Back from the gearbox customer who builds small robot axes and indexing tables. They need an AC servo motor without a brake, 100,000 a year, to bolt to their planetary gearbox.

**Rating:** 400 W, 200 V three-phase; 1.27 N m lasting at 3000 rpm, 3.82 N m peak, 6000 rpm at most. Their drive gives 2.4 A lasting and 10.2 A at the crest. It reads a 23-bit absolute position over RS-485 and supplies 5 V, plus a battery so that whole turns aren't lost at power-off. They index fast: rotor inertia up to 0.35 kg cm².

**Gearbox face (fixed):** 60 mm square flange, pilot 50 h7 standing 3 mm, four 4.5 mm holes on a 70 mm circle. Shaft 14 h6, 30 mm long from the face, with a 5 mm key and an M5 thread in its end. Gearbox oil reaches the face. Shaft load is 245 N radial at mid-length and 98 N axial either way. Bearings should last 30,000 h at 3000 rpm.

**Room:** at most 110 mm behind the face and 50 mm above the axis, loose cable excepted. At most 1.5 kg.

**Connections:** the machine's cables end in M16 x 0.75 screw-locking connectors, four poles for power and eight for the encoder. Both connections are made from the top, towards the gearbox. Cables get snagged: they must stand a 50 N pull, and a fitter must be able to change either one without touching the winding.

**Surroundings:** 40 °C air, full rating when mounted on metal equal to a 250 x 250 x 6 mm aluminium plate. IP65, shaft passage and connectors excepted.

**Cost:** they will leave their present supplier if we can build it for 60 euros at that volume.

**Design reasoning**

**What the drive and the face leave me**

1.27 N m at 3000 rpm is 1.27 x 314 = 399 W, so the rating is consistent. The crest current of 10.2 A is 7.2 A rms, three times the lasting current, and peak torque is also three times the lasting torque. So torque must stay nearly proportional to current, and the steel has little room to saturate.

The inertia limit settles which part turns. An outside rotor fills a 60 mm section well, but a 3 mm steel ring of 53 mm mean diameter and 42 mm length weighs about 160 g and has over 1.1 kg cm². I put the rotor inside, 30.2 mm across. Core and shaft give about 0.10 kg cm², the magnets 20 x 2.9 g at 13.3 mm another 0.10, and the shaft ends, bearing rings and encoder parts about 0.06: 0.26 in all.

**Torque from a 42 mm stack**

The rotor's volume is 30 cm³, so 1.27 N m needs a shear of 21 kPa at its surface. Heat allows 2.1 A of the drive's lasting 2.4 A. Twelve coils of 68 turns then carry 12 x 136 x 2.1 A round a 31 mm bore, or 35 kA/m. With a winding factor of 0.933, that needs about 0.90 T in the gap. N48SH magnets, 3.2 mm thick in the middle, face 0.55 mm of wrap and air. At 90 °C they give about 1.26 x 3.2 / 3.78 = 1.07 T at mid-pole, which leaves something for slots and edges.

I use ten poles on twelve slots. Eight poles would drop the winding factor to 0.866. I estimate 1.48 N m at 2.4 A for ten poles, and 6.8 A for the peak torque with hot magnets. Eight would need 7.3 A for that peak, over the drive's 7.2 A. Ten poles and twelve slots cog every 6 degrees, so two magnet rows stepped by 3 degrees cancel the main part. At 6000 rpm a magnet pulls outward with only 15 N. Its bond takes that, and a glass-fibre wrap backs the bond without carrying eddy currents.

A distributed winding in a round core is the usual alternative. Its coil ends stand some 15 mm out at each end, where mine need 5 and 8 mm, and the motor would pass 110 mm. A one-piece core with needle-wound teeth is short enough, but the needle needs its lane in the slot. Twelve separate teeth, wound in the open and closed to a ring, reach 26.7 mm² of copper in a slot of 58 mm², or 46%. At 33% the copper loss at 1.35 N m, just above the rating, would rise from 48 W to about 67 W, and heat is already what limits this motor.

Teeth and rotor core are 0.35 mm M270-35A, stamped and interlocked in the die. Glass-filled PBT bobbin ends and aramid tape insulate each tooth. A ring board on the coils' pins joins four coils in series for each phase and forms the star. Epoxy cast under vacuum holds it all and carries heat to the frame.

**A housing in three pieces**

In grey iron the housing would weigh about 0.43 kg more than its 0.26 kg in aluminium, which breaks the mass limit. A die-cast tube is no good either: 2 degrees of draft over 64 mm takes 2.2 mm, and the wall at the flats is 2 mm. So the frame is extruded 6063, sawn and bored. The two brackets are die-cast A380 with only their seats and joint faces turned. Ten minutes of milling each from bar, at 60 euros an hour, would spend 20 of the 60 euros on two brackets.

The tooth ring is 56.09 mm in a 56 mm bore. Between 20 and 100 °C aluminium outgrows steel by about 0.05 mm, so 0.04 mm of grip remains, or 0.02 mm in the widest H6 bore. Four M3 x 75 screws tie brackets and frame together, with 5 mm of thread in the front bracket. At 1 kN each, a friction of 0.12 at 28 mm radius holds about 13 N m against the 3.82 N m peak.

**Thrust, and a disc that must not move**

The bearings sit 60.5 mm apart, and the radial load acts 24 mm ahead of the front one. The front carries 245 x 84.5 / 60.5 = 342 N and the rear 97 N. Outward thrust adds to the 40 N of the rear bearing's spring washer, so a 6202 sees 138 N along its axis. That makes an equivalent load of about 450 N. A 6202 rated at 7650 N would last (7650/450)³ million turns, or 27,000 h, which is a little short. So I order one rated at 8060 N or more, for (8060/450)³ million turns, or 32,000 h. A 6302, 42 mm across, leaves no room inside the 50 mm pilot for the screws that clamp it. A 6002 would stay under 15,000 h, so it's out.

Holding the shaft axially by a spring alone would be cheaper, but 98 N overcomes a 40 N wave washer, and the encoder disc would shift. A steel retainer therefore clamps the front bearing's outer ring. The rear 6001 floats against the washer, with an O-ring round it against creep. It nests inside the rear coil ends, and at 28 mm it passes through the stator's bore.

The shaft is C45 with ground seats. Bending in the undercut at the front bearing's shoulder, 14.5 mm across, is about 18 MPa. The key sees 546 N on 22.5 x 2 mm, or 12 MPa. An FKM lip seal in the pilot runs at 4.4 m/s at top speed. Its lip then wants about 55 HRC, so the C45, unhardened in the model, must be induction-hardened there; the seal against gearbox oil is to be tested.

**Reading 23 bits behind a hot motor**

A magnet and chip on the axis would be shorter, but fall well short of 23 bits. I take a reflective glass disc with 1024 lines, each divided by 8192, which makes 2²³. Two sensors half a turn apart cancel a shift of the disc. The hub slides on the shaft's stub, and a gauge sets the 1.5 mm gap before its set screw is tightened, so the motor's length tolerances stay out of that gap. A small magnet in the hub lets the battery-backed circuit count turns.

**Cables that can be changed**

An M16 socket standing on the frame, with a 50 mm plug on it, would reach 80 mm above the axis. So both connectors go on short leads. Power leaves forward from a low moulded block, and the encoder cable leaves a hood on the rear cover, up and forward over that block. Each jacket carries a crimp ring caught behind moulded plastic, so the cores take no pull. The power cores end in a keyed plug and an earth screw under the block, the encoder cores in a seven-way plug on the board. The bought M16 power connector is rated 7 A; it carries 2.1 A lasting and 6.8 A only in peaks.

**Putting it together**

Bearing and retainer go into the front bracket. The rear bearing is pressed on while the rotor is still loose, and the rotor then goes into the front bearing with its inner ring backed, so no press force crosses the balls. The housed stator is guided over the rotor. Rear bracket, tie screws, seal and key follow, then the power lead, the encoder, its lead and the cover. Any refit of the encoder means storing its pole offset again.

**Check against the brief**

- Lasting torque: met by estimate, 1.27 N m at 1.27 x 2.4 / 1.48 = 2.1 A; to be tested. The drive's full 2.4 A would heat the copper by 58 W, so its overload limit must be set to 2.1 A.
- Peak torque: not yet shown: the estimate passes by only 6%, so a field calculation must confirm it before release. With the magnets near 100 °C, 62 turns of 0.53 mm wire would take about 7.45 A for 3.82 N m, 3% over the drive's limit. The coils' 68 turns of 0.50 mm wire take 7.45 x 62 / 68 = 6.8 A. They cost some speed and, with 13.4 mm² of copper a coil side instead of 13.7, about 1 W of heat. The wire is at most 0.566 mm over its enamel and lies in layers of 13, 13, 13, 13, 9 and 7, which leaves 0.06 mm from each taped coil to the middle of the slot. Their fit in the slot and the hot peak are to be tested.
- 6000 rpm: the windings then generate 1.48 x 628 / (1.73 x 2.4) = 224 V between lines, so the drive must weaken the field from about 4600 rpm. The customer must confirm that theirs can; to be tested with it.
- 23 bits, turn counting and RS-485: disc, sensors and turn magnet are drawn. The controller, RS-485 driver and magnetic latches aren't on the board yet and must be added; accuracy to be tested.
- Gearbox face and shaft: met: 60 mm flange, pilot 50 h7 x 3, four 4.5 mm holes on 70, shaft 14 h6 x 30, 5 mm key, M5 thread.
- Shaft loads: met. Tripled for its notch, the undercut's 18 MPa is 54 MPa; C45 bears over 200 in reversed bending.
- Bearing life: not yet shown. Fatigue alone allows 32,000 h with full radial load and full outward thrust all the time. With the thrust inward, the washer works against it and the life is longer. This takes a 6202 with a load rating of at least 8060 N, which some makers list, at perhaps a little more money. With so little in hand, the washer may push with 44 N at most, and samples of each delivery are checked for that at their working height. The grease runs in a frame near 95 °C; its life there must be worked out and a suitable grade named, then tested.
- Length 99 of 110 mm and height 42 of 50 mm: met.
- Mass about 1.2 of 1.5 kg and inertia about 0.26 of 0.35 kg cm²: met.
- Full rating in 40 °C air: to be tested. I expect about 112 °C at the coil ends and 86 to 88 °C at the encoder board, which therefore needs parts for 125 °C. The model's JST GH plug and socket, rated to 85 °C, must be replaced. On a poorer heat sink the drive must derate.
- IP65: gaskets, potting and sealant close every joint; to be tested.
- Connectors and cable change: met: M16 with four and eight poles, and both leads unplug clear of the potted winding. The 50 N pull: to be tested.
- 60 euros at 100,000 a year: not costed. Casting, extrusion, stamped stacks and moulded covers serve it. Quotes must settle it before release.

design.py (build123d, millimetres) builds the pieces and their assembly, and ends with product, the parts list, where each made piece names the folder of its shop programs. Its other words: bodies: what moves as one, the first standing still; joins: how the copies of a body hold; joints: a tree, each at 0 in the pose drawn; flexible: thin and springy; cables: drawn only; order: each copy with the way it comes from, and how far; show: about six seconds of the product at work; stands: false if it is held, hung or bolted down; mounted: what a wall, door or bench holds; in_place: wound, tied or threaded where it sits; yearly: how many are made in a year; spec: the ratings, loads, sizes and flows of such a product; drives: what moves each axis; tools: tool points with their payload; tolerances: datums, sizes and fits that matter, by piece. Part 1 of 2:

FILE: design.py
"""AC servo motor: 400 W, 200 V, 60 mm flange, 23-bit absolute encoder, no brake.

Most pieces are built about the motor's axis: z runs back from the flange face, y is up.
"""
import math

from build123d import *


# Section of the body
SIZE = 60
HALF = SIZE / 2
RECESS = 20  # from the axis to the walls of the corner recesses
RECESS_R = 6
LOBE_R = 2
LOBE = (26.5, 16)  # middle of a lobe; tie screws and cover screws take the lobes in turn
BORE = 56
FRONT_BORE = 55.2  # ahead of the stator, which stops on the shoulder

# Seams, back from the flange face
FRAME_FRONT = 8
FRAME_REAR = 72
COVER_FRONT = 77
COVER_FACE = 95.5
LENGTH = 99

# Allowances
CAST_DRAFT = 2
CORE_DRAFT = 3
CAST_R = 0.8
MOULD_DRAFT = 1
STOCK = 0.5  # on cast faces that are machined
LEAD_IN = 0.4
SPIGOT_LEAD_IN = 0.3
SPIGOT_PLAY = 0.02
GASKET_T = 0.8  # 50 Shore A, squeezed by a quarter
GASKET_GAP = 0.6
GASKET_WEB = 3

# Flange: pilot 50 h7 and four holes on a circle of 70, the usual face of 60 mm servo motors
FLANGE_T = 6.5
FLANGE_R = 4
PILOT_D = 50
PILOT_H = 3
BOLT_CIRCLE = 70
BOLT_HOLE = 4.5
NOTCH_DEPTH = 3
NOTCH_R = 3

# Front bracket, inside
FRONT_SPIGOT = 3
FRONT_SPIGOT_D = FRONT_BORE - SPIGOT_PLAY
FRONT_SPIGOT_BORE = 52
FACE_GROOVE = (30, 46.8, -0.2)  # inner and outer diameter, floor
SEAL = (14, 24, 5)  # bore, outside, width
SEAL_FLOOR = SEAL[2] + 0.3 - PILOT_H
SEAL_LIP_D = 20
FRONT_BEARING = (15, 35, 11, 21.4)  # 6202, sealed, C3: bore, outside, width, inner ring
FRONT_BEARING_AT = 3.5
FRONT_SHOULDER_D = 30
FRONT_BOSS_D = 39.6
FRONT_BEARING_END = FRONT_BEARING_AT + FRONT_BEARING[2]
FRONT_BOSS_END = FRONT_BEARING_END - 0.2  # the outer ring stands proud, so that the retainer clamps it
RETAINER = (30.4, 47.4, 1.52)  # bore, outside, sheet
RETAINER_SCREW_R = 20.5
RETAINER_HOLE = 2.7
RETAINER_COLLAR = (4, 1.1)  # drawn round each thread: diameter, height
RETAINER_THREAD = RETAINER[2] + RETAINER_COLLAR[1]
RETAINER_SEAT = (4.3, 1.3)  # takes a collar: diameter, depth
RETAINER_LUG_D = 5.8
RIB_T = 1.8
RIB_TOP = 9

# Rear bracket, inside
REAR_SPIGOT = 1.6
REAR_SPIGOT_D = BORE - SPIGOT_PLAY
REAR_SPIGOT_BORE = 53.4
SPIGOT_GAP = 10  # takes the potting's key
REAR_BEARING = (12, 28, 8, 17.1)  # 6001, sealed, C3
REAR_BEARING_AT = 65.5
REAR_BOSS_D = 31.2
CREEP_RING = (28, 1)  # O-ring round the floating ring: bore, cord
CREEP_GROOVE = (29.6, 1.5, 71.2)  # diameter, width, front flank
REAR_WEB = 74.4
WAVE = (21, 27.5, 0.3, 1.4)  # bore, outside, sheet, working height
WAVE_FREE = 2.6
WAVE_BITE = 0.2
ENCODER_FACE = COVER_FRONT - GASKET_GAP
ENCODER_PILOT = 18
GASKET_SEAT_D = 55.4
TAP_BOSS_D = 5.5
TAP_BOSS_AT = 72.6

# Frame
EXTRUDED_BORE = 54.6
TIE_HOLE = 3.4
LEAD_SLOT = (11.6, 5, 2.2)  # width, length, corner radius
LEAD_SLOT_AT = 67.6
RELIEF = (1.5, 0.25)  # width and depth of the undercuts at shoulders
EARTH_AT = (-10.8, 66.2)  # x, z

# Stator: twelve teeth
TEETH = 12
FIRST_TOOTH = 105
SHEET = 0.35
SHEETS = 120  # stacks are built to their height, within half a sheet
STACK = SHEET * SHEETS
STACK_AT = 21.5
STACK_END = STACK_AT + STACK
STATOR_D = BORE + 0.09  # shrink fit, still tight with the frame at 100 C
STATOR_BORE = 31
TOOTH_W = 4.4
SLOT_OPENING = 2
SHOE_TIP = 15.8
SHOE_ROOT = 16.4
YOKE = 25
TONGUE_AT = 26.9
TONGUE_R = 0.5
BACK_NOTCH = (26.5, 2)  # floor, width
PUNCH_R = 0.2
INTERLOCK_H = 0.2  # half-shears lock each sheet to the next
TOOTH_INTERLOCK = (3, 1.8)  # length, width
TOOTH_INTERLOCK_AT = 21
SADDLE_T = 0.9
SADDLE_R = 0.5
SADDLE_WINDOW = (3.8, 2.4)  # length, width
BOBBIN_FRONT = 16
BOBBIN_FRONT_WALL = 0.8
BOBBIN_WALL = 0.85
BOBBIN_DRAFT = 0.5
BOBBIN_H = 4.7
BOBBIN_BACK = 27.4
BOBBIN_PEG_H = 1.5
PIN = (0.7, 5.2)  # diameter, length
PIN_AT = (25.9, 2.2)  # along the tooth, and to each side of it
PIN_FLOOR = 0.9  # of plastic between pin and stack
PIN_BLOCK = (6.8, 3)  # width, height
PIN_WINDOW = 2.2  # in the outer flange, for the wire's wrap
TAPE_T = 0.18
TAPE_LAP = 2.5  # past each end of the stack
SLOT_GAP = 0.15  # from a bobbin to the middle of the slot
WIRE_D = 0.5
WIRE_OVER = 0.566  # over the enamel, at most: IEC 60317, grade 2
LAYERS = (13, 13, 13, 13, 9, 7)  # nested at a pitch of 0.58, and stepped back along the slot's side
TURNS = sum(LAYERS)
COIL_SPAN = (BOBBIN_FRONT + BOBBIN_FRONT_WALL + TAPE_T, YOKE - TAPE_T)
COIL_BUILD = ((COIL_SPAN[0], 1.88), (21.1, 3.03), (COIL_SPAN[1], 3.03))  # along the tooth, thickness: from four layers to six
RING_BOARD = (35, 54.4, 1.0)  # bore, outside, thickness
RING_BOARD_AT = STACK_END + BOBBIN_H
RING_NOTCH = (6.6, 24.2, 0.8)  # for the phase leads: width, floor, corner radius
PIN_HOLE = 1
LEAD_D = 1.4
LEAD_R = 20.5
LEAD_AT = RING_BOARD_AT + RING_BOARD[2] + LEAD_D / 2 + 0.05
LEAD_HOLE = 1.2
LEAD_ANGLES = {"U": 90, "V": 120, "W": 60}
POTTING_FRONT = STACK_AT - BOBBIN_H - 0.4
POTTING_REAR = (70.2, 71.3)  # under the rear bracket's spigot, and inside it
POTTING_BORES = (31.2, 31.9)  # front, rear

# Rotor: ten poles in two rows
POLES = 10
SKEW = 3
CORE_D = 23.5
CORE_BORE = 16
CORE_RIB = (0.55, 0.5)  # width, height
MAGNET_T = 3.2
MAGNET_EDGE = 1.25
MAGNET_ANGLE = 32.4  # 0.19 of play between the ribs
MAGNET_L = 20.6  # 0.4 under its half of the core
CORE_HOLE_R = 9.9
CORE_HOLE_D = 1.6
CORE_INTERLOCK_D = 1.2
ROTOR_D = 30.2
PLATE_D = 27
PLATE_T = 0.91

# Shaft: 14 h6 with a DIN 6885 keyway and an M5 centre thread
SHAFT_D = 14
SHAFT_OUT = 30
KEY = (5, 5, 22.5)  # width, height, length
KEYWAY = (4.97, 25)  # width P9, length from the tip
KEY_AT = KEY[2] / 2 - SHAFT_OUT
KEYWAY_FLOOR = 11 - SHAFT_D / 2
END_THREAD = (5, 10, 12.6)  # diameter, thread depth, drilled depth
SEAT_FIT = 0.01  # m5
KNURL_D = CORE_BORE + 0.06
COLLAR_D = 19
STUB_AT = 77.5
STUB_D = 8
STUB_END = 84
STUB_FLAT = 3.5  # from the axis
CENTRE_D = 3

# Encoder
HUB_D = 20
HUB_AT = 78.8  # it slides 0.6 either way on the stub, until its set screw locks it
HUB_SCREW = (3, 6, 81.6)  # diameter, length, z
HUB_SPIGOT_D = 15
HUB_END = 87
DISC = (15.2, 33, 1)  # bore, outside, thickness; centred by its tracks on an arbor, with the set screw tight, before the glue sets
DISC_AT = 85
TURN_MAGNET = (10, 2)  # diameter, thickness
TRACK_R = 14.5
HOLDER_D = 41.2
HOLDER_WALL = 1.5
HOLDER_DRAFT = 0.8
HOLDER_HOLE = 15
HOLDER_SPIGOT = 1.5
HOLDER_BOSS_D = 5
HOLDER_SCREW_R = 20.5
HOLDER_SCREW_ANGLES = (35, 145, 270)  # uneven, so that holder and board fit one way only
HOLDER_SCREW_HOLE = 2.2
PEG_D = 1.3
PEG_HOLE = PEG_D + 0.1
PEG_R = 19.8
PEG_ANGLES = (0, 220)
ACCESS_D = 4  # for the hub's set screw
SENSOR = (4, 0.9)  # side, height
SENSOR_GAP = 1.5  # to the disc; the sensors work from 1 to 2
BOARD_AT = DISC_AT + DISC[2] + SENSOR_GAP + SENSOR[1]
BOARD_D = 47
BOARD_T = 1.6
BOARD_FLAT = 21.5
SOCKET = (12, 4.1, 4.25)  # JST GH, 7 ways
SOCKET_Y = 15
SOCKET_WAYS = 7
SOCKET_PITCH = 1.25
PLUG_OUT = 2.2
CORE_WIRE_D = 0.7
LOOP_R = 24  # the cores' service loop lies between holder and cover

# Encoder cover
COVER_INSET = 0.3
COVER_WALL = 2.4
COVER_ROOM_D = 52.4
COVER_EDGE_R = 0.6
CROWN_D = (56, 40)  # foot and top of the raised middle
TIE_NOTCH = (3.1, 3.5)  # radius, depth
LOBE_POCKET = [(25.9, 10), (27.6, 10), (27.6, 17.6), (21.5, 17.6)]
SCREW_HOLE = 2.9
SPRING_WASHER = (2.6, 5.1, 0.6)  # DIN 127 B: bore, outside, thickness
HOOD_W = 22.4
HOOD_EAVES = (31.1, 35.3)  # height of the hood at its front and at its rear
HOOD_SLOPE = 25
ROOF_SLOPE = 30
CAP_T = 3
CAP_CABLE = 8.2  # up the slope from the front
CAP_SCREW_X = 7.8
HOOD_ROOM_W = 11.4
HOOD_SHELF = 28.6
HOOD_CEILING = 34.6
BUSH_STOP = 91.4  # the ceiling's end, on which the bush seals
CABLE_WAY = (6.4, 7.8, 87.2)  # width, length, z; the plug passes it end first
CAP_PILOT = (1.8, 7.4)  # diameter, depth
BUSH_SQUEEZE = (0.1, 0.6)  # a side, and under the cap
BUSH_GRIP = 0.3  # by which the bushes' bores are under their cables
ENCODER_RING = (6.6, 3)  # crimp ring: across flats, length
ENCODER_CABLE_D = 5.4

# Power outlet block
BLOCK = (34, 30.5, 12)  # width, length, height
BLOCK_AT = 57.25
BLOCK_SKIRT = 5.5
BLOCK_SIDE_SLOPE = 3
BLOCK_REAR_SLOPE = 7
BLOCK_WALL = 1.8
BLOCK_SCREW = (12.5, 54.5)  # x, z
BLOCK_SEAT = 5.4
BLOCK_TAP = (3.3, 4)  # thread depth, drilled depth: blind, since they lie outside the gasket
BLOCK_RECESS_R = 2.8
BLOCK_PAD_R = 2.4
POWER_CABLE_D = 8
POWER_CABLE_H = 5.4
BLOCK_GASKET = (1.5, 2)  # thickness, width of its web; 45 Shore A
BLOCK_GAP = 1.1  # what the pads leave of the gasket
POWER_SEAT = (4.9, 25)  # the arch round the bush: radius, flare
POWER_BUSH_L = 2.4
POWER_RING = (9.2, 4, 49.1)  # crimp ring: across flats, length, z
RING_BOX = (14, 7.2)  # round the crimp ring: width, length
RING_POCKET = (11.2, 4.5)
CRIMP = 0.1  # of a jacket's diameter
POWER_PITCH = 2.5
POWER_SOCKET = (2.2, 3.6)  # under and over the frame's top
POWER_PLUG = (9.4, 5.4, 2.5)  # its head: width, length, height

# Connectors: M16 x 0.75 screw-locking, IEC 61076-2-106
CONNECTOR_D = 18.5
CONNECTOR_L = 50
CONNECTOR_MOUTH = (9.8, 6)  # diameter, depth

LABEL_T = 0.1
REAR_LABEL = (34.4, 12)
SIDE_LABEL = (19, 12)
SIDE_LABEL_AT = 39
RATING_LABEL = (36, 24)

BOTTOM = (Align.CENTER, Align.CENTER, Align.MIN)
TOP = (Align.CENTER, Align.CENTER, Align.MAX)


def polar(r, angle):
    return r * math.cos(math.radians(angle)), r * math.sin(math.radians(angle))


def tan(angle):
    return math.tan(math.radians(angle))


def pinwheel(x, y):
    return [(x, y), (-y, x), (-x, -y), (y, -x)]


TIE_POINTS = pinwheel(*LOBE)
COVER_POINTS = pinwheel(*LOBE[::-1])
BOLT_POINTS = pinwheel(*polar(BOLT_CIRCLE / 2, 45))
HOLDER_POINTS = [polar(HOLDER_SCREW_R, a) for a in HOLDER_SCREW_ANGLES]
PEG_POINTS = [polar(PEG_R, a) for a in PEG_ANGLES]
RETAINER_POINTS = pinwheel(*polar(RETAINER_SCREW_R, 45))
SENSOR_POINTS = [(-TRACK_R, 0), (TRACK_R, 0)]  # opposite, so that a shift of the disc cancels in their mean
TOOTH_ANGLES = [FIRST_TOOTH + k * 360 / TEETH for k in range(TEETH)]
TOOTH_PINS = [(PIN_AT[0], side * PIN_AT[1]) for side in (-1, 1)]  # start, finish
PIN_R, PIN_TURN = math.hypot(*PIN_AT), math.degrees(math.atan2(PIN_AT[1], PIN_AT[0]))
PIN_POINTS = [polar(PIN_R, a + side * PIN_TURN) for a in TOOTH_ANGLES for side in (-1, 1)]
CORE_GUIDES = [polar(CORE_HOLE_R, a) for a in (0, 180)]
CORE_LOCKS = [polar(CORE_HOLE_R, a) for a in (90, 270)]
MAGNET_PLACES = [(STACK_AT + (row + 0.5) * STACK / 2 - MAGNET_L / 2, (row - 0.5) * SKEW + k * 360 / POLES) for row in (0, 1) for k in range(POLES)]
FRAME_L = FRAME_REAR - FRAME_FRONT
FRAME_SHOULDER = STACK_AT - FRAME_FRONT
WAVE_AT = REAR_BEARING_AT + REAR_BEARING[2]
BLOCK_SCREW_POINTS = [(side * BLOCK_SCREW[0], BLOCK_AT - BLOCK_SCREW[1]) for side in (1, -1)]
HOOD_NORMAL = (0, *polar(1, -HOOD_SLOPE))
HOOD_PLANE = Plane(origin=Vector(0, HOOD_EAVES[0], COVER_FRONT) + Vector(0, *polar(CAP_CABLE, 90 - HOOD_SLOPE)), x_dir=(1, 0, 0), z_dir=HOOD_NORMAL)


def level(z):
    return Plane.XY.offset(z)


def half_section(points):
    """A closed outline of (radius, z) or (radius, z, fillet) corners, to be revolved about z."""
    with BuildSketch(Plane.XZ) as section:
        Polygon(*[corner[:2] for corner in points], align=None)
        for r, z, radius in (corner for corner in points if len(corner) == 3):
            fillet(section.vertices().sort_by_distance((r, z))[0], radius)
    return section.sketch


def body_outline(z, inset=0):
    """The square section with its four corner recesses."""
    with BuildSketch(level(z)) as outline:
        Rectangle(SIZE - 2 * inset, SIZE - 2 * inset)
        with GridLocations(2 * RECESS + SIZE, 2 * RECESS + SIZE, 2, 2):
            RectangleRounded(SIZE + 2 * inset, SIZE + 2 * inset, RECESS_R + inset, mode=Mode.SUBTRACT)
        fillet([v for v in outline.vertices() if max(abs(v.X), abs(v.Y)) > HALF - inset - 0.01], LOBE_R - inset)
    return outline.sketch


def ring(bore, outside, height):
    with BuildPart() as part:
        Cylinder(outside / 2, height, align=BOTTOM)
        Cylinder(bore / 2, height, align=BOTTOM, mode=Mode.SUBTRACT)
    return part.part


# ---------------------------------------------------------------- frame and brackets

def frame_section(z, bore):
    with BuildSketch(level(z)) as section:
        add(body_outline(0))
        Circle(bore / 2, mode=Mode.SUBTRACT)
        with Locations(*TIE_POINTS, *COVER_POINTS):
            Circle(TIE_HOLE / 2, mode=Mode.SUBTRACT)
    return section.sketch


def make_frame():
    """Extruded tube; z = 0 is its front end."""
    with BuildPart() as frame:
        extrude(frame_section(0, FRONT_BORE), amount=FRAME_L)
        with Locations((0, 0, FRAME_SHOULDER)):
            Cylinder(BORE / 2, FRAME_L, align=BOTTOM, mode=Mode.SUBTRACT)
            Cylinder(BORE / 2 + RELIEF[1], RELIEF[0], align=BOTTOM, mode=Mode.SUBTRACT)
        ends = frame.edges().filter_by(GeomType.CIRCLE).group_by(Axis.Z)
        chamfer([e for e in ends[0] + ends[-1] if e.radius > RECESS], SPIGOT_LEAD_IN)
        top = Plane(origin=(0, HALF, -FRAME_FRONT), x_dir=(1, 0, 0), z_dir=(0, -1, 0))
        with BuildSketch(top):
            with Locations((0, LEAD_SLOT_AT)):
                RectangleRounded(*LEAD_SLOT)
            with Locations(EARTH_AT):
                Circle(2.5 / 2)  # tapped M2.5
        extrude(amount=HALF - RECESS, mode=Mode.SUBTRACT)
        with BuildPart(mode=Mode.PRIVATE) as blind:
            revolve(half_section([(0, 0), (2.5 / 2, 0), (2.5 / 2, BLOCK_TAP[0]), (2.05 / 2, BLOCK_TAP[0]), (2.05 / 2, BLOCK_TAP[1]), (0, BLOCK_TAP[1] + 2.05 / 2 / tan(70))]), Axis.Z)
        with Locations(top), Locations(BLOCK_SCREW, (-BLOCK_SCREW[0], BLOCK_SCREW[1])):
            add(blind.part, mode=Mode.SUBTRACT)
    return frame.part


def flange_notches(z, reach):
    """Reliefs in the flange's face, where the tie screws end."""
    with BuildSketch(level(z)) as notches:
        with PolarLocations(0, 4):
            with Locations((LOBE[0] + reach / 2, LOBE[1])):
                SlotCenterToCenter(reach, 2 * NOTCH_R)
    return notches.sketch


def cast_spigot(d, face, end):
    """Half the section of a spigot that stands on `face`, with stock, draft and a rounded root."""
    r, below = d / 2 + STOCK, face - math.copysign(1, end - face)
    return half_section([(0, end), (r, end), (r + 0.12, face, 0.6), (r + 0.9, face), (r + 0.9, below), (0, below)])


def front_bracket_casting():
    """As it leaves the die, which parts on the floor of the notches."""
    spigot_end, boss_end, nose = FRAME_FRONT + FRONT_SPIGOT + STOCK, FRONT_BOSS_END + STOCK, -PILOT_H - STOCK
    core, web = tan(CORE_DRAFT), FRONT_BEARING_AT + STOCK
    with BuildPart() as casting:
        with BuildSketch(level(NOTCH_DEPTH)) as flange:
            RectangleRounded(SIZE, SIZE, FLANGE_R)
        extrude(flange.sketch, amount=FLANGE_T - NOTCH_DEPTH, taper=CAST_DRAFT)
        fillet(casting.edges().group_by(Axis.Z)[-1], 0.5)
        extrude(flange.sketch, amount=-NOTCH_DEPTH - STOCK, taper=CAST_DRAFT)
        extrude(body_outline(FLANGE_T - 1, (FLANGE_T - 1 - NOTCH_DEPTH) * tan(CAST_DRAFT)), amount=FRAME_FRONT + STOCK - FLANGE_T + 1, taper=CAST_DRAFT)
        extrude(flange_notches(NOTCH_DEPTH, 6), amount=-NOTCH_DEPTH - 1, taper=-CORE_DRAFT, mode=Mode.SUBTRACT)
        revolve(cast_spigot(PILOT_D, -STOCK, nose), Axis.Z)
        revolve(cast_spigot(FRONT_BORE, FRAME_FRONT + STOCK, spigot_end), Axis.Z)
        # Room for the coil ends, with the bearing boss in it, and pockets between the ribs that brace the boss
        root, rim = FRONT_BOSS_D / 2 + (boss_end - RIB_TOP) * tan(CAST_DRAFT), FRONT_SPIGOT_BORE / 2 - (spigot_end - RIB_TOP) * core
        revolve(half_section([(0, web), (root, web), (root, RIB_TOP), (FRONT_BOSS_D / 2, boss_end), (0, boss_end)]), Axis.Z)
        revolve(half_section([(FRONT_BOSS_D / 2, boss_end), (root, RIB_TOP, 0.5), (rim, RIB_TOP, 0.5), (FRONT_SPIGOT_BORE / 2, spigot_end), (FRONT_SPIGOT_BORE / 2, boss_end)]), Axis.Z, mode=Mode.SUBTRACT)
        with BuildPart(mode=Mode.SUBTRACT) as pockets:
            with BuildSketch(level(RIB_TOP)) as mouths:
                Circle(rim - 0.55)
                Circle(root + 0.55, mode=Mode.SUBTRACT)
                for start, width in ((0, RIB_T), (45, RETAINER_LUG_D + 1)):
                    with PolarLocations((root + rim) / 2, 4, start):
                        Rectangle(8, width, mode=Mode.SUBTRACT)
                fillet(mouths.vertices(), 1.5)
            extrude(amount=web - RIB_TOP, taper=CORE_DRAFT)
            fillet(pockets.edges().group_by(Axis.Z)[0], CAST_R)
        with BuildSketch(level(boss_end)) as lugs:  # lugs for the retainer's screws
            with PolarLocations(RETAINER_SCREW_R - 1, 4, 45):
                SlotCenterToCenter(2, RETAINER_LUG_D)
        extrude(lugs.sketch, amount=RIB_TOP - boss_end, taper=-CAST_DRAFT)
        # Cored seats of bearing and seal
        seat, lip = FRONT_BEARING[1] / 2 - STOCK, SEAL_LIP_D / 2 - STOCK
        revolve(half_section([(0, nose), (SEAL[1] / 2 - STOCK + 0.1, nose), (SEAL[1] / 2 - STOCK - 0.2, SEAL_FLOOR - STOCK), (lip, SEAL_FLOOR - STOCK),
                              (lip - 0.1, NOTCH_DEPTH), (lip, web), (seat - 0.3, web, CAST_R), (seat + 0.2, boss_end), (0, boss_end)]), Axis.Z, mode=Mode.SUBTRACT)
        inner, outer, floor = FACE_GROOVE[0] / 2, FACE_GROOVE[1] / 2, FACE_GROOVE[2]
        lean = (floor - nose) * core
        revolve(half_section([(inner, nose), (outer, nose), (outer - lean, floor, 0.5), (inner + lean, floor, CAST_R)]), Axis.Z, mode=Mode.SUBTRACT)
    return casting.part


# Turned outlines, (radius, z), each in the order in which it is cut
FRONT_SPIGOT_CUT = [(FRONT_SPIGOT_D / 2 - LEAD_IN, FRAME_FRONT + FRONT_SPIGOT), (FRONT_SPIGOT_D / 2, FRAME_FRONT + FRONT_SPIGOT - LEAD_IN), (FRONT_SPIGOT_D / 2, FRAME_FRONT)]
FRONT_SEAT_CUT = [(FRONT_BEARING[1] / 2 + LEAD_IN, FRONT_BOSS_END), (FRONT_BEARING[1] / 2, FRONT_BOSS_END - LEAD_IN), (FRONT_BEARING[1] / 2, FRONT_BEARING_AT),
                  (FRONT_SHOULDER_D / 2, FRONT_BEARING_AT), (FRONT_SHOULDER_D / 2, FRONT_BEARING_AT - STOCK), (SEAL_LIP_D / 2, FRONT_BEARING_AT - STOCK), (SEAL_LIP_D / 2, SEAL_FLOOR)]
PILOT_CUT = [(PILOT_D / 2 - LEAD_IN, -PILOT_H), (PILOT_D / 2, LEAD_IN - PILOT_H), (PILOT_D / 2, 0)]
SEAL_SEAT_CUT = [(SEAL[1] / 2 + 0.3, -PILOT_H), (SEAL[1] / 2, 0.8 - PILOT_H), (SEAL[1] / 2, SEAL_FLOOR)]
REAR_SPIGOT_CUT = [(REAR_SPIGOT_D / 2 - SPIGOT_LEAD_IN, FRAME_REAR - REAR_SPIGOT), (REAR_SPIGOT_D / 2, FRAME_REAR - REAR_SPIGOT + SPIGOT_LEAD_IN), (REAR_SPIGOT_D / 2, FRAME_REAR)]
REAR_SEAT_CUT = [(REAR_BEARING[1] / 2 + LEAD_IN, REAR_BEARING_AT), (REAR_BEARING[1] / 2, REAR_BEARING_AT + LEAD_IN), (REAR_BEARING[1] / 2, WAVE_AT + WAVE[3]),
                 (ENCODER_PILOT / 2, WAVE_AT + WAVE[3]), (ENCODER_PILOT / 2, ENCODER_FACE - LEAD_IN)]
ENCODER_FACE_CUT = [(GASKET_SEAT_D / 2, COVER_FRONT), (GASKET_SEAT_D / 2, ENCODER_FACE), (ENCODER_PILOT / 2 + LEAD_IN, ENCODER_FACE), (ENCODER_PILOT / 2, ENCODER_FACE - LEAD_IN)]


def make_front_bracket():
    clear, spigot_end = SIZE, FRAME_FRONT + FRONT_SPIGOT
    with BuildPart() as bracket:
        add(front_bracket_casting())
        revolve(half_section([(FRONT_SPIGOT_BORE / 2 - 1, spigot_end), *FRONT_SPIGOT_CUT, (clear, FRAME_FRONT), (clear, spigot_end + 1), (FRONT_SPIGOT_BORE / 2 - 1, spigot_end + 1)]), Axis.Z, mode=Mode.SUBTRACT)
        revolve(half_section([(0, FRONT_BOSS_END + 1), (clear, FRONT_BOSS_END + 1), (clear, FRONT_BOSS_END), *FRONT_SEAT_CUT, *SEAL_SEAT_CUT[::-1], *PILOT_CUT,
                              (clear, 0), (clear, -PILOT_H - 1), (0, -PILOT_H - 1)]), Axis.Z, mode=Mode.SUBTRACT)
        with Locations(*[(x, y, FRONT_BOSS_END) for x, y in RETAINER_POINTS]):
            Cylinder(RETAINER_HOLE / 2, FRONT_BOSS_END + PILOT_H, align=TOP, mode=Mode.SUBTRACT)
            Cylinder(RETAINER_SEAT[0] / 2, RETAINER_SEAT[1], align=TOP, mode=Mode.SUBTRACT)
        with Locations(*BOLT_POINTS):
            Cylinder(BOLT_HOLE / 2, FRAME_FRONT, align=BOTTOM, mode=Mode.SUBTRACT)
        with Locations(*TIE_POINTS):
            Cylinder(3 / 2, FRAME_FRONT, align=BOTTOM, mode=Mode.SUBTRACT)  # tapped M3
    return bracket.part


def make_bearing_retainer():
    """Clamps the front bearing's outer ring on its shoulder; its collars point to the bracket."""
    with BuildPart() as retainer:
        add(ring(*RETAINER))
        with Locations(*RETAINER_POINTS):
            Cylinder(RETAINER_COLLAR[0] / 2, RETAINER_THREAD, align=BOTTOM)
            Cylinder(2.5 / 2, RETAINER_THREAD, align=BOTTOM, mode=Mode.SUBTRACT)  # tapped M2.5
    return retainer.part


def rear_bracket_casting():
    """As it leaves the die, which parts on the rear face."""
    face, back, spigot_end, boss_end = FRAME_REAR - STOCK, COVER_FRONT + STOCK, FRAME_REAR - REAR_SPIGOT - STOCK, REAR_BEARING_AT - STOCK
    floor = WAVE_AT + WAVE[3] - STOCK
    with BuildPart() as casting:
        extrude(body_outline(back), amount=face - back, taper=CAST_DRAFT)
        revolve(cast_spigot(BORE, face, spigot_end), Axis.Z)
        # The spigot is open at the top, where the potting's key clocks the bracket
        with BuildSketch(level(face)):
            with Locations((0, BORE / 2)):
                Rectangle(SPIGOT_GAP, 10)
        extrude(amount=spigot_end - face, taper=-CORE_DRAFT, mode=Mode.SUBTRACT)
        root = REAR_BOSS_D / 2 + (REAR_WEB - boss_end) * tan(CAST_DRAFT)
        revolve(half_section([(0, boss_end), (REAR_BOSS_D / 2, boss_end), (root, REAR_WEB), (0, REAR_WEB)]), Axis.Z)
        revolve(half_section([(REAR_BOSS_D / 2, boss_end), (root, REAR_WEB, CAST_R), (REAR_SPIGOT_BORE / 2 - 0.3, REAR_WEB, CAST_R), (REAR_SPIGOT_BORE / 2, spigot_end), (REAR_SPIGOT_BORE / 2, boss_end)]), Axis.Z, mode=Mode.SUBTRACT)
        # Ribs that take the encoder's screws
        with BuildSketch(level(REAR_WEB)):
            for angle in HOLDER_SCREW_ANGLES:
                with Locations(Location(polar(HOLDER_SCREW_R + 0.5, angle), angle)):
                    Rectangle(12, TAP_BOSS_D)
        extrude(amount=TAP_BOSS_AT - REAR_WEB, taper=CORE_DRAFT)
        seat, hole = REAR_BEARING[1] / 2 - STOCK, ENCODER_PILOT / 2 - STOCK
        revolve(half_section([(0, boss_end), (seat + 0.2, boss_end), (seat - 0.3, floor, CAST_R), (hole + 0.1, floor), (hole - 0.1, back), (0, back)]), Axis.Z, mode=Mode.SUBTRACT)
    return casting.part


def make_rear_bracket():
    clear, spigot_end = SIZE, FRAME_REAR - REAR_SPIGOT
    with BuildPart() as bracket:
        add(rear_bracket_casting())
        revolve(half_section([(REAR_SPIGOT_BORE / 2 - 1, spigot_end), *REAR_SPIGOT_CUT, (clear, FRAME_REAR), (clear, spigot_end - 1), (REAR_SPIGOT_BORE / 2 - 1, spigot_end - 1)]), Axis.Z, mode=Mode.SUBTRACT)
        revolve(half_section([(0, REAR_BEARING_AT - 1), (clear, REAR_BEARING_AT - 1), (clear, REAR_BEARING_AT), *REAR_SEAT_CUT, *ENCODER_FACE_CUT[-2::-1],
                              (clear, COVER_FRONT), (clear, COVER_FRONT + 1), (0, COVER_FRONT + 1)]), Axis.Z, mode=Mode.SUBTRACT)
        with Locations((0, 0, CREEP_GROOVE[2])):
            Cylinder(CREEP_GROOVE[0] / 2, CREEP_GROOVE[1], align=BOTTOM, mode=Mode.SUBTRACT)
        for points, d in ((TIE_POINTS, TIE_HOLE), (COVER_POINTS, 2.5), (HOLDER_POINTS, 2)):  # clear for M3; tapped M2.5 and M2
            with Locations(*[(x, y, FRAME_REAR) for x, y in points]):
                Cylinder(d / 2, COVER_FRONT - FRAME_REAR, align=BOTTOM, mode=Mode.SUBTRACT)
    return bracket.part


# ---------------------------------------------------------------- stator

def slot_side(x):
    """How far a bobbin may reach from its tooth's middle, x out from the axis."""
    return x * tan(180 / TEETH) - SLOT_GAP


def interlocked(outline, locks):
    """A sheet whose `locks` are sheared part of the way through: proud above, sunk below."""
    with BuildPart() as sheet:
        extrude(outline, amount=SHEET)
        extrude(locks, amount=SHEET + INTERLOCK_H)
        extrude(locks, amount=INTERLOCK_H, mode=Mode.SUBTRACT)
    return sheet.part


def stator_segment():
    """T-shaped, its tooth along x. Tongue and groove key it to its neighbours; the notch in its back locates the bobbin ends."""
    half = 180 / TEETH
    tip = STATOR_BORE / 2 * math.sin(math.radians(half)) - SLOT_OPENING / 2
    slot = [(STATOR_BORE / 2 - 2, tip), (SHOE_TIP, tip), (SHOE_ROOT, TOOTH_W / 2), (YOKE, TOOTH_W / 2), (YOKE, 10), (STATOR_BORE / 2 - 2, 10)]
    with BuildSketch() as outline:
        Circle(STATOR_D / 2)
        Circle(STATOR_BORE / 2, mode=Mode.SUBTRACT)
        Polygon((0, 0), polar(SIZE, -half), polar(SIZE, half), align=None, mode=Mode.INTERSECT)
        Polygon(*slot, align=None, mode=Mode.SUBTRACT)
        Polygon(*[(x, -y) for x, y in slot[::-1]], align=None, mode=Mode.SUBTRACT)
        with Locations((BACK_NOTCH[0], 0)):
            Rectangle(STATOR_D, BACK_NOTCH[1], align=(Align.MIN, Align.CENTER), mode=Mode.SUBTRACT)
        fillet(outline.vertices(), PUNCH_R)
        with Locations(polar(TONGUE_AT, half)):
            Circle(TONGUE_R)
        with Locations(polar(TONGUE_AT, -half)):
            Circle(TONGUE_R, mode=Mode.SUBTRACT)
    return outline.sketch


def make_stator_lamination():
    with BuildSketch() as tab:
        with Locations((TOOTH_INTERLOCK_AT, 0)):
            Rectangle(*TOOTH_INTERLOCK)
    return interlocked(stator_segment(), tab.sketch)


def bobbin_walls(draft):
    """Both flanges and the block for the terminal pins; z = 0 lies on the stack's end."""
    with BuildPart() as walls:
        for x, wall, height in ((BOBBIN_FRONT, BOBBIN_FRONT_WALL, BOBBIN_H), (YOKE, BOBBIN_WALL, PIN_BLOCK[1])):
            with BuildSketch():
                with Locations((x, 0)):
                    Rectangle(wall, 2 * slot_side(x), align=(Align.MIN, Align.CENTER))
            extrude(amount=-height, taper=draft)
        with BuildSketch():  # three posts hold the upper layers and carry the board; the wire passes between them
            with Locations((YOKE, 0)):
                Rectangle(BOBBIN_WALL, 4 * PIN_AT[1], align=(Align.MIN, Align.CENTER))
            with Locations(*TOOTH_PINS):
                Rectangle(4 * BOBBIN_WALL, PIN_WINDOW, mode=Mode.SUBTRACT)
        extrude(amount=-BOBBIN_H, taper=draft)
        with BuildSketch() as block:
            with Locations((BOBBIN_BACK, 0)):
                Rectangle(BOBBIN_BACK - YOKE - BOBBIN_WALL / 2, PIN_BLOCK[0], align=(Align.MAX, Align.CENTER))
            fillet(block.vertices().group_by(Axis.X)[-1], 1.2)
        extrude(amount=-PIN_BLOCK[1], taper=draft)
    return walls.part


def make_bobbin_end():
    """A saddle between two flanges, with seats for two pins and a peg for the notch in the tooth's back; z = 0 lies on the stack's end."""
    with BuildPart() as bobbin:
        with BuildSketch(Plane.YZ.offset(BOBBIN_FRONT + BOBBIN_WALL / 2)) as saddle:
            Trapezoid(TOOTH_W, SADDLE_T, 90 - BOBBIN_DRAFT, rotation=180, align=(Align.CENTER, Align.MIN))
            fillet(saddle.vertices().group_by(Axis.Y)[0], SADDLE_R)
        extrude(amount=YOKE - BOBBIN_FRONT)
        add(bobbin_walls(BOBBIN_DRAFT))
        with BuildSketch():  # the saddle is open over the interlock
            with Locations((TOOTH_INTERLOCK_AT, 0)):
                RectangleRounded(*SADDLE_WINDOW, 0.5)
        extrude(amount=-SADDLE_T, taper=CORE_DRAFT, mode=Mode.SUBTRACT)
        with Locations(*[(x, y, -PIN_FLOOR) for x, y in TOOTH_PINS]):
            Cylinder(PIN[0] / 2, PIN[1], align=TOP, mode=Mode.SUBTRACT)
        with BuildSketch():
            with Locations((BOBBIN_BACK, 0)):
                RectangleRounded(BOBBIN_BACK - BACK_NOTCH[0] - 0.05, BACK_NOTCH[1] - 0.1, 0.3, align=(Align.MAX, Align.CENTER))
        extrude(amount=BOBBIN_PEG_H, taper=MOULD_DRAFT)
    return bobbin.part


def make_terminal_pin():
    with BuildPart() as pin:
        Cylinder(PIN[0] / 2, PIN[1], align=BOTTOM)
        chamfer(pin.edges().filter_by(GeomType.CIRCLE), 0.2)
    return pin.part


def round_tooth(x, build):
    """The outline, x out from the axis, of what lies `build` thick on the tooth and its two saddles."""
    with BuildSketch(Plane.YZ.offset(x)) as outline:
        with Locations((0, STACK / 2)):
            RectangleRounded(TOOTH_W + 2 * build, STACK + 2 * (SADDLE_T + build), SADDLE_R + build)
    return outline.sketch


def coil_sides(cover):
    """The coil's section across the stack, with `cover` on its ends and its outside."""
    top = [(x + way * cover, TOOTH_W / 2 + TAPE_T + build + cover) for (x, build), way in zip(COIL_BUILD, (-1, 0, 1))]
    with BuildSketch(level(-TAPE_LAP)) as sides:
        Polygon((top[0][0], TOOTH_W / 2), (top[-1][0], TOOTH_W / 2), *top[::-1], align=None)
        if cover:  # clear of the punch's radius at the tooth's root
            chamfer(sides.vertices().sort_by_distance((YOKE, 0))[0], 0.12)
        mirror(about=Plane.XZ)
    return sides.sketch


def make_slot_tape():
    """Wound round the tooth and its saddles. Its long flaps lap both bobbin ends and are folded shut over the finished coil, so that two layers part each coil from the next."""
    with BuildPart() as tape:
        extrude(coil_sides(TAPE_T) - coil_sides(0), amount=STACK + 2 * TAPE_LAP, dir=(0, 0, 1))
        extrude(round_tooth(COIL_SPAN[0], TAPE_T) - round_tooth(COIL_SPAN[0], 0), amount=COIL_SPAN[1] - COIL_SPAN[0])
    return tape.part


WRAP_AT = STACK + PIN_BLOCK[1] + 0.05
WRAP = (PIN[0] + 0.04, PIN[0] + 2 * WIRE_OVER, 2 * WIRE_OVER)  # two turns round a pin: bore, outside, height


def make_coil():
    """Enamelled wire in layers, with start and finish wrapped round the terminal pins; z = 0 is the stack's front face."""
    with BuildPart() as coil:
        loft([round_tooth(x, TAPE_T + build) for x, build in COIL_BUILD], ruled=True)
        extrude(round_tooth(0, TAPE_T), amount=YOKE, mode=Mode.SUBTRACT)
        with Locations(*[(x, y, WRAP_AT) for x, y in TOOTH_PINS]):
            add(ring(*WRAP))
        with BuildSketch(Plane.YZ.offset(COIL_SPAN[1] - WIRE_D)):
            with Locations(*[(y, WRAP_AT + WIRE_OVER) for _, y in TOOTH_PINS]):
                Circle(WIRE_OVER / 2)
        extrude(amount=2 * WIRE_OVER)
    return coil.part


def make_connection_board():
    """Joins four coils in series for each phase, and the three phases in star."""
    width, floor, r = RING_NOTCH
    with BuildPart() as board:
        with BuildSketch():
            Circle(RING_BOARD[1] / 2)
            Circle(RING_BOARD[0] / 2, mode=Mode.SUBTRACT)
            with Locations((0, floor)):
                RectangleRounded(width, width, r, align=(Align.CENTER, Align.MIN), mode=Mode.SUBTRACT)
            with Locations(*PIN_POINTS):
                Circle(PIN_HOLE / 2, mode=Mode.SUBTRACT)
            with Locations(*[polar(LEAD_R, a) for a in LEAD_ANGLES.values()]):
                Circle(LEAD_HOLE / 2, mode=Mode.SUBTRACT)
        extrude(amount=RING_BOARD[2])
    return board.part


def coil_end_room():
    """What one tooth's bobbin end, tape and coil take up ahead of the stack; z = 0 is the stack's front face."""
    (near, thin), knee, (far, thick) = COIL_BUILD
    with BuildPart() as room:
        loft([round_tooth(x, TAPE_T + build) for x, build in ((near - TAPE_T, thin), (near, thin), knee, (far + TAPE_T, thick))], ruled=True)
        extrude(coil_sides(TAPE_T), amount=2 * TAPE_LAP, dir=(0, 0, 1))
        add(bobbin_walls(0))
        split(bisect_by=level(1), keep=Keep.BOTTOM)
    return room.part


def make_front_potting():
    """Epoxy round the front coil ends. The same vacuum casting fills the slots, where it isn't drawn"""
    room = coil_end_room()
    with BuildPart() as potting:
        with Locations((0, 0, POTTING_FRONT)):
            add(ring(POTTING_BORES[0], FRONT_BORE - 0.04, STACK_AT - POTTING_FRONT))
        with Locations((0, 0, STACK_AT)), PolarLocations(0, TEETH, FIRST_TOOTH):
            add(room, mode=Mode.SUBTRACT)
    return potting.part


def lead_way(phase):
    """Points and headings of a phase lead: from its pad over the connection board, forward through the notch and up into the power socket."""
    x, y = polar(LEAD_R, LEAD_ANGLES[phase])
    z, pole = LEAD_AT, round(x / LEAD_R * 2) * POWER_PITCH
    start = (-math.copysign(1, x), 0.2, 0) if pole else (0, 1, 0)
    return [((x, y, z), start), ((pole, RING_NOTCH[1], z), (0, 1, 0)), ((pole, 27.2, (z + LEAD_SLOT_AT) / 2), (0, *polar(1, -35))), ((pole, HALF + 0.2, LEAD_SLOT_AT), (0, 1, 0))]


def make_rear_potting():
    """Epoxy round the rear coil ends, pins, board and leads; it also seals and holds the power socket. Its key clocks the rear bracket."""
    bore, outside, rim, (low, high) = POTTING_BORES[1] / 2, BORE / 2 - 0.02, REAR_SPIGOT_BORE / 2 - 0.3, POTTING_REAR
    side = POWER_PITCH + LEAD_D / 2 + 0.25
    with BuildPart() as room:
        add(coil_end_room())
        with Locations(*[(x, y, 0) for x, y in TOOTH_PINS]):
            Cylinder(WRAP[1] / 2 + 0.1, BOBBIN_H, align=TOP)
            Cylinder(PIN_HOLE / 2, PIN_FLOOR + PIN[1], align=TOP)
    with BuildPart() as potting:
        revolve(half_section([(bore, STACK_END), (outside, STACK_END), (outside, low), (rim, low), (rim - 0.1, high), (bore + 0.3, high), (bore, RING_BOARD_AT)]), Axis.Z)
        with BuildSketch(level(low)):
            Circle(outside)
            with Locations((0, rim - 1)):
                Rectangle(SPIGOT_GAP - 0.3, 4, align=(Align.CENTER, Align.MIN), mode=Mode.INTERSECT)
        extrude(amount=high - low)
        with Locations((0, 0, RING_BOARD_AT)):
            add(make_connection_board(), mode=Mode.SUBTRACT)
        with Locations(*[Location((0, 0, STACK_END), (0, 0, a)) * Location((0, 0, 0), (180, 0, 0)) for a in TOOTH_ANGLES]):
            add(room.part, mode=Mode.SUBTRACT)
        with BuildSketch(Plane.XZ.offset(POWER_SOCKET[0] - HALF)):
            with Locations((0, LEAD_SLOT_AT)):
                RectangleRounded(*LEAD_SLOT)
        extrude(amount=-HALF, mode=Mode.SUBTRACT)
        with BuildSketch(level(RING_BOARD_AT + RING_BOARD[2] / 2)):  # the three leads' room is drawn as one hollow
            x, y = polar(LEAD_R, LEAD_ANGLES["W"])
            Polygon((0, y + 0.6), (x, y - 0.7), (x, y + 0.8), (side + 2, LEAD_R + 0.5), (side, RING_NOTCH[1] - 0.3), (0, RING_NOTCH[1] - 0.3), align=None)
            with Locations((x, y)):
                Circle(LEAD_D / 2 + 0.3)
            mirror(about=Plane.YZ)
        extrude(amount=RING_BOARD[2] / 2 + LEAD_D + 0.25, mode=Mode.SUBTRACT)
        with BuildSketch(Plane.YZ):
            near, far = RING_NOTCH[1] - 0.5, outside + 0.2
            Polygon((near, LEAD_AT - 0.9), (near + 2.5, LEAD_AT - 1.5), (far, LEAD_SLOT_AT - 0.6), (far, LEAD_SLOT_AT + 1.7), (near + 1.7, LEAD_AT + 0.8), (near, LEAD_AT + 0.8), align=None)
        extrude(amount=side, both=True, mode=Mode.SUBTRACT)
    return potting.part


# ---------------------------------------------------------------- rotor

def relief(r, z, way):
    """An undercut at the shoulder at z, in a seat of radius r that lies on the side `way` of it."""
    return [(r, z + way * RELIEF[0]), (r - RELIEF[1], z + way * RELIEF[0]), (r - RELIEF[1], z)][::-way]


FRONT_SEAT_R = (FRONT_BEARING[0] + SEAT_FIT) / 2
REAR_SEAT_R = (REAR_BEARING[0] + SEAT_FIT) / 2
STUB_R = (STUB_D - SEAT_FIT) / 2
SEAT_START = FRONT_BEARING_AT - 0.8
COLLAR_END = STACK_AT - PLATE_T
SHAFT_FRONT = [(SHAFT_D / 2 - 0.5, -SHAFT_OUT), (SHAFT_D / 2, 1.2 - SHAFT_OUT), (SHAFT_D / 2, SEAT_START), (FRONT_SEAT_R, FRONT_BEARING_AT),
               *relief(FRONT_SEAT_R, FRONT_BEARING_END, -1), (COLLAR_D / 2, FRONT_BEARING_END)]
SHAFT_REAR = [(COLLAR_D / 2, COLLAR_END), (KNURL_D / 2, COLLAR_END), (KNURL_D / 2, REAR_BEARING_AT - 0.5), (KNURL_D / 2 - 0.3, REAR_BEARING_AT),
              *relief(REAR_SEAT_R, REAR_BEARING_AT, 1), (REAR_SEAT_R, STUB_AT - 0.8), (REAR_SEAT_R - 0.3, STUB_AT),
              *relief(STUB_R, STUB_AT, 1), (STUB_R, STUB_END - LEAD_IN), (STUB_R - LEAD_IN, STUB_END)]


def tapped_end(thread, pitch, z, way):
    """Half the outline of a blind tapped hole in the end at z, from the axis outward."""
    d, tapped, drilled = thread
    core = (d - pitch) / 2
    return [(0, z + way * (drilled + core / tan(70))), (core, z + way * drilled), (core, z + way * tapped), (d / 2, z + way * tapped), (d / 2, z + way * 0.3), (d / 2 + 0.3, z)]


def make_shaft():
    with BuildPart() as shaft:
        revolve(half_section([*tapped_end(END_THREAD, 0.8, -SHAFT_OUT, 1), *SHAFT_FRONT, *SHAFT_REAR, (CENTRE_D / 2, STUB_END), (0, STUB_END - CENTRE_D / 2 / tan(30))]), Axis.Z)
        with Locations((0, STUB_FLAT, STUB_AT + RELIEF[0] / 2)):  # for the hub's set screw
            Box(STUB_D, STUB_D, STUB_D, align=(Align.CENTER, Align.MIN, Align.MIN), mode=Mode.SUBTRACT)
        with BuildSketch(Plane.XZ.offset(-KEYWAY_FLOOR)):
            with Locations((0, -SHAFT_OUT)):
                SlotOverall(2 * KEYWAY[1], KEYWAY[0], rotation=90)
        extrude(amount=-SHAFT_D, mode=Mode.SUBTRACT)
    return shaft.part


def make_key():
    with BuildPart() as key:
        Box(*KEY, align=(Align.CENTER, Align.MIN, Align.CENTER))
        chamfer(key.edges().filter_by(Axis.Z), 0.3)
    return key.part


def rotor_disc():
    """The ribs round its rim space the magnets. They stand half the skew off the guide holes, so that two stacks, back to back on two pins, give the whole step."""
    with BuildSketch() as outline:
        Circle(CORE_D / 2)
        with PolarLocations(CORE_D / 2, POLES, start_angle=180 / POLES + SKEW / 2):
            RectangleRounded(2 * CORE_RIB[1], CORE_RIB[0], PUNCH_R)
        Circle(CORE_BORE / 2, mode=Mode.SUBTRACT)
        with Locations(*CORE_GUIDES):
            Circle(CORE_HOLE_D / 2, mode=Mode.SUBTRACT)
    return outline.sketch


def make_rotor_lamination():
    with BuildSketch() as pegs:
        with Locations(*CORE_LOCKS):
            Circle(CORE_INTERLOCK_D / 2)
    return interlocked(rotor_disc(), pegs.sketch)


def make_end_plate():
    """Its holes take the guide pins and the last sheet's interlocks."""
    with BuildPart() as plate:
        add(ring(CORE_BORE, PLATE_D, PLATE_T))
        with Locations(*CORE_GUIDES, *CORE_LOCKS):
            Cylinder(CORE_HOLE_D / 2, PLATE_T, align=BOTTOM, mode=Mode.SUBTRACT)
    return plate.part


def make_magnet():
    """Thick in the middle and thin at the edges, for a nearly sinusoidal field."""
    r, half = CORE_D / 2, MAGNET_ANGLE / 2
    with BuildPart() as magnet:
        with BuildSketch():
            with BuildLine():
                ThreePointArc(polar(r, -half), (r, 0), polar(r, half))
                Line(polar(r, half), polar(r + MAGNET_EDGE, half))
                ThreePointArc(polar(r + MAGNET_EDGE, half), (r + MAGNET_T, 0), polar(r + MAGNET_EDGE, -half))
                Line(polar(r + MAGNET_EDGE, -half), polar(r, -half))
            make_face()
        extrude(amount=MAGNET_L)
    return magnet.part


def make_magnet_wrap():
    return ring(CORE_D + 2 * MAGNET_T, ROTOR_D, STACK)


# ---------------------------------------------------------------- bearings and seal

def ball_track(bearing, play):
    """The room that a bearing's balls sweep."""
    bore, outside, width, _ = bearing
    with BuildPart() as track:
        with Locations((0, 0, width / 2)):
            Torus((bore + outside) / 4, 0.15 * (outside - bore) + play)
    return track.part


def make_inner_ring(bearing):
    with BuildPart() as inner:
        add(ring(bearing[0], bearing[3], bearing[2]))
        chamfer(inner.edges().filter_by(GeomType.CIRCLE).sort_by(SortBy.RADIUS)[:2], 0.3)
        add(ball_track(bearing, 0.04), mode=Mode.SUBTRACT)
    return inner.part

def make_outer_ring(bearing):
    """With its balls, which run in the inner ring's groove, and its seals, which stand 0.3 back from the faces."""
    _, outside, width, inner = bearing
    with BuildPart() as outer:
        add(ring(inner + 0.2, outside, width))
        chamfer(outer.edges().filter_by(GeomType.CIRCLE).sort_by(SortBy.RADIUS)[-2:], 0.3)
        with Locations((0, 0, 0), (0, 0, width)):
            Cylinder(outside * 0.43, 0.6, mode=Mode.SUBTRACT)
        add(ball_track(bearing, 0))
    return outer.part


def make_creep_ring():
    with BuildPart() as o_ring:
        Torus(sum(CREEP_RING) / 2, CREEP_RING[1] / 2)
    return o_ring.part


def make_wave_washer():
    """Three waves, pressed from their free height to the working height: 40 N. The crests are drawn into the bearing's ring."""
    bore, outside, sheet, height = WAVE
    rims = [Edge.make_spline([(*polar(d / 2, a), (height + WAVE_BITE - sheet) / 2 * (1 + math.cos(math.radians(3 * a)))) for a in range(0, 360, 10)], periodic=True) for d in (bore, outside)]
    with BuildPart() as washer:
        extrude(Face.make_surface_from_curves(*rims), amount=sheet, dir=(0, 0, 1))
    return washer.part


def make_oil_seal():
    """Its closed face is z = 0, its open one faces the gearbox's oil. Lip and rubber outside are drawn as they sit."""
    r, room, width = SEAL[0] / 2, (SEAL[1] - SEAL[0]) / 2, SEAL[2]
    case = [(0.93, 0), (1, 0.1), (1, 0.9), (0.93, 1), (0.76, 1), (0.72, 0.95), (0.72, 0.28)]
    lip = [(0.3, 0.28), (0.25, 0.42), (0.3, 0.56), (0.3, 0.76), (0.36, 0.8), (0.36, 0.88), (0.3, 0.95), (0.23, 0.95), (0, 0.72), (0.205, 0.28), (0.22, 0)]
    with BuildPart() as seal:
        with BuildSketch(Plane.XZ):
            Polygon(*[(r + a * room, b * width) for a, b in case], *[(r + a * width, b * width) for a, b in lip], align=None)
            with Locations((r + 0.34 * width, 0.66 * width)):
                Circle(0.07 * width)
        revolve(axis=Axis.Z)
    return seal.part


# ---------------------------------------------------------------- encoder

MAGNET_AT = HUB_END - TURN_MAGNET[1]
HUB_OUTSIDE = [(HUB_SPIGOT_D / 2 - 0.3, HUB_END), (HUB_SPIGOT_D / 2, HUB_END - 0.3), (HUB_SPIGOT_D / 2, DISC_AT), (HUB_D / 2, DISC_AT), (HUB_D / 2, HUB_AT)]
HUB_INSIDE = [(TURN_MAGNET[0] / 2 + 0.35, HUB_END), (TURN_MAGNET[0] / 2 + 0.05, HUB_END - 0.3), (TURN_MAGNET[0] / 2 + 0.05, MAGNET_AT), (STUB_D / 2, MAGNET_AT)]
HUB_MOUTH = [(STUB_D / 2 + 0.3, HUB_AT), (STUB_D / 2, HUB_AT + 0.3)]


def make_encoder_hub():
    with BuildPart() as hub:
        revolve(half_section([*HUB_OUTSIDE, *HUB_MOUTH, *HUB_INSIDE[::-1]]), Axis.Z)
        with BuildSketch(Plane.XZ):
            with Locations((0, HUB_SCREW[2])):
                Circle(HUB_SCREW[0] / 2)  # tapped M3
        extrude(amount=-HUB_D, mode=Mode.SUBTRACT)
    return hub.part


def make_turn_magnet():
    with BuildPart() as magnet:
        Cylinder(TURN_MAGNET[0] / 2, TURN_MAGNET[1], align=BOTTOM)
    return magnet.part


def holder_access():
    """The way through the holder's wall to the hub's set screw."""
    with BuildPart() as access:
        with BuildSketch(Plane.XZ.offset(HOLDER_WALL + 1 - HOLDER_D / 2)):
            with Locations((0, HUB_SCREW[2] - ENCODER_FACE)):
                Circle(ACCESS_D / 2)
        extrude(amount=-HOLDER_D / 2, taper=-MOULD_DRAFT)
    return access.part


def make_encoder_holder():
    """Carries the board, and keeps dust and grease off the disc; z = 0 lies on the rear bracket."""
    height, lean = BOARD_AT - ENCODER_FACE, tan(HOLDER_DRAFT)
    outer, inner, spigot = HOLDER_D / 2, HOLDER_D / 2 - HOLDER_WALL, ENCODER_PILOT / 2 - 0.05
    with BuildPart() as holder:
        revolve(half_section([(HOLDER_HOLE / 2, -HOLDER_SPIGOT), (spigot - 0.3, -HOLDER_SPIGOT), (spigot, 0.3 - HOLDER_SPIGOT), (spigot, 0), (outer + height * lean, 0), (outer, height),
                              (inner, height), (inner - height * lean, HOLDER_WALL + 0.5), (inner - height * lean - 0.5, HOLDER_WALL), (HOLDER_HOLE / 2 + 0.05, HOLDER_WALL)]), Axis.Z)
        with Locations(*HOLDER_POINTS):
            Cone(HOLDER_BOSS_D / 2 + height * lean, HOLDER_BOSS_D / 2, height, align=BOTTOM)
            Cone(1.15, 1.15 + height * lean, height, align=BOTTOM, mode=Mode.SUBTRACT)
        with Locations(*[(x, y, height) for x, y in PEG_POINTS]):
            Cone(PEG_D / 2, PEG_D / 2 - 0.05, BOARD_T, align=BOTTOM)
        add(holder_access(), mode=Mode.SUBTRACT)
    return holder.part


def make_encoder_board():
    with BuildPart() as board:
        with BuildSketch():
            Circle(BOARD_D / 2)
            with Locations((0, BOARD_FLAT)):
                Rectangle(BOARD_D, BOARD_D, align=(Align.CENTER, Align.MIN), mode=Mode.SUBTRACT)
            for points, d in ((HOLDER_POINTS, HOLDER_SCREW_HOLE), (PEG_POINTS, PEG_HOLE)):
                with Locations(*points):
                    Circle(d / 2, mode=Mode.SUBTRACT)
        extrude(amount=BOARD_T)
    return board.part


def make_sensor():
    """LED and photodiode array side by side under one window; z = 0 is its soldered face."""
    side, height = SENSOR
    with BuildPart() as sensor:
        Box(side, side, height - 0.2, align=TOP)
        Box(side - 0.8, side - 1.4, height, align=TOP)
    return sensor.part


def plug_section(y, play):
    """The rib at one side keys plug and socket."""
    with BuildSketch(Plane.XZ.offset(-y)) as section:
        with Locations((0, SOCKET[2] / 2)):
            Rectangle(SOCKET[0] - 2 + play, 2.6 + play)
        with Locations((SOCKET[0] / 2 - 1, SOCKET[2] / 2 - 0.6)):
            Rectangle(1 + play, 0.8 + play)
    return section.sketch


def make_socket():
    with BuildPart() as socket:
        Box(*SOCKET, align=BOTTOM)
        extrude(plug_section(SOCKET[1] / 2, 0.06), amount=SOCKET[1] - 1, mode=Mode.SUBTRACT)
    return socket.part


def make_plug():
    with BuildPart() as plug:
        extrude(plug_section(SOCKET[1] / 2 + PLUG_OUT, 0), amount=SOCKET[1] - 1 + PLUG_OUT)
        with BuildSketch(Plane.XZ.offset(-SOCKET[1] / 2 - PLUG_OUT)):
            with Locations((0, SOCKET[2] / 2)), GridLocations(SOCKET_PITCH, 0, SOCKET_WAYS, 1):
                Rectangle(0.9, 1.2)
        extrude(amount=1.5, mode=Mode.SUBTRACT)
    return plug.part


# ---------------------------------------------------------------- covers

def hood_block(rise):
    """The hood from the axis up, with its front slope raised by `rise`; its sides taper to the rear."""
    front = HOOD_EAVES[0] + rise / math.cos(math.radians(HOOD_SLOPE))
    run = (HOOD_EAVES[1] - front + (LENGTH - COVER_FRONT) * tan(ROOF_SLOPE)) / (tan(HOOD_SLOPE) + tan(ROOF_SLOPE))
    rear = HOOD_W / 2 - (LENGTH - COVER_FRONT) * tan(MOULD_DRAFT)
    with BuildPart() as hood:
        with BuildSketch(Plane.YZ):
            Polygon((0, COVER_FRONT), (front, COVER_FRONT), (front + run * tan(HOOD_SLOPE), COVER_FRONT + run), (HOOD_EAVES[1], LENGTH), (0, LENGTH), align=None)
        extrude(amount=HOOD_W, both=True)
        with BuildSketch(Plane.XZ):
            Polygon((-HOOD_W / 2, COVER_FRONT), (HOOD_W / 2, COVER_FRONT), (rear, LENGTH), (-rear, LENGTH), align=None)
        extrude(amount=-SIZE, mode=Mode.INTERSECT)
        chamfer([e for e in hood.edges() if e.center().Z > COVER_FRONT + run + 0.5 and e.center().Y > 1], 0.35)
    return hood.part


def hood_channel(grow, top, end):
    """A channel on the hood's shelf, `grow` wider a side, from the cover's front to `end`."""
    with BuildPart() as channel:
        with BuildSketch(level(COVER_FRONT)):
            with Locations((0, HOOD_SHELF - grow)):
                RectangleRounded(HOOD_ROOM_W + 2 * grow, top - HOOD_SHELF + grow, 0.6 + grow, align=(Align.CENTER, Align.MIN))
        extrude(amount=end + grow - COVER_FRONT, taper=HOLDER_DRAFT)
    return channel.part


def cable_way():
    """From the hood down into the encoder's room."""
    width, length, z = CABLE_WAY
    with BuildPart() as way:
        with BuildSketch(Plane.XZ.offset(1.5 - COVER_ROOM_D / 2)):
            with Locations((0, z)):
                RectangleRounded(width, length, 1.5)
        extrude(amount=-HALF, taper=-MOULD_DRAFT / 2)
    return way.part


def tie_notches(z, reach):
    with BuildSketch(level(z)) as notches:
        with PolarLocations(0, 4):
            with Locations((LOBE[0] - TIE_NOTCH[0], LOBE[1] - TIE_NOTCH[0])):
                RectangleRounded(reach, reach, TIE_NOTCH[0], align=(Align.MIN, Align.MIN))
    return notches.sketch
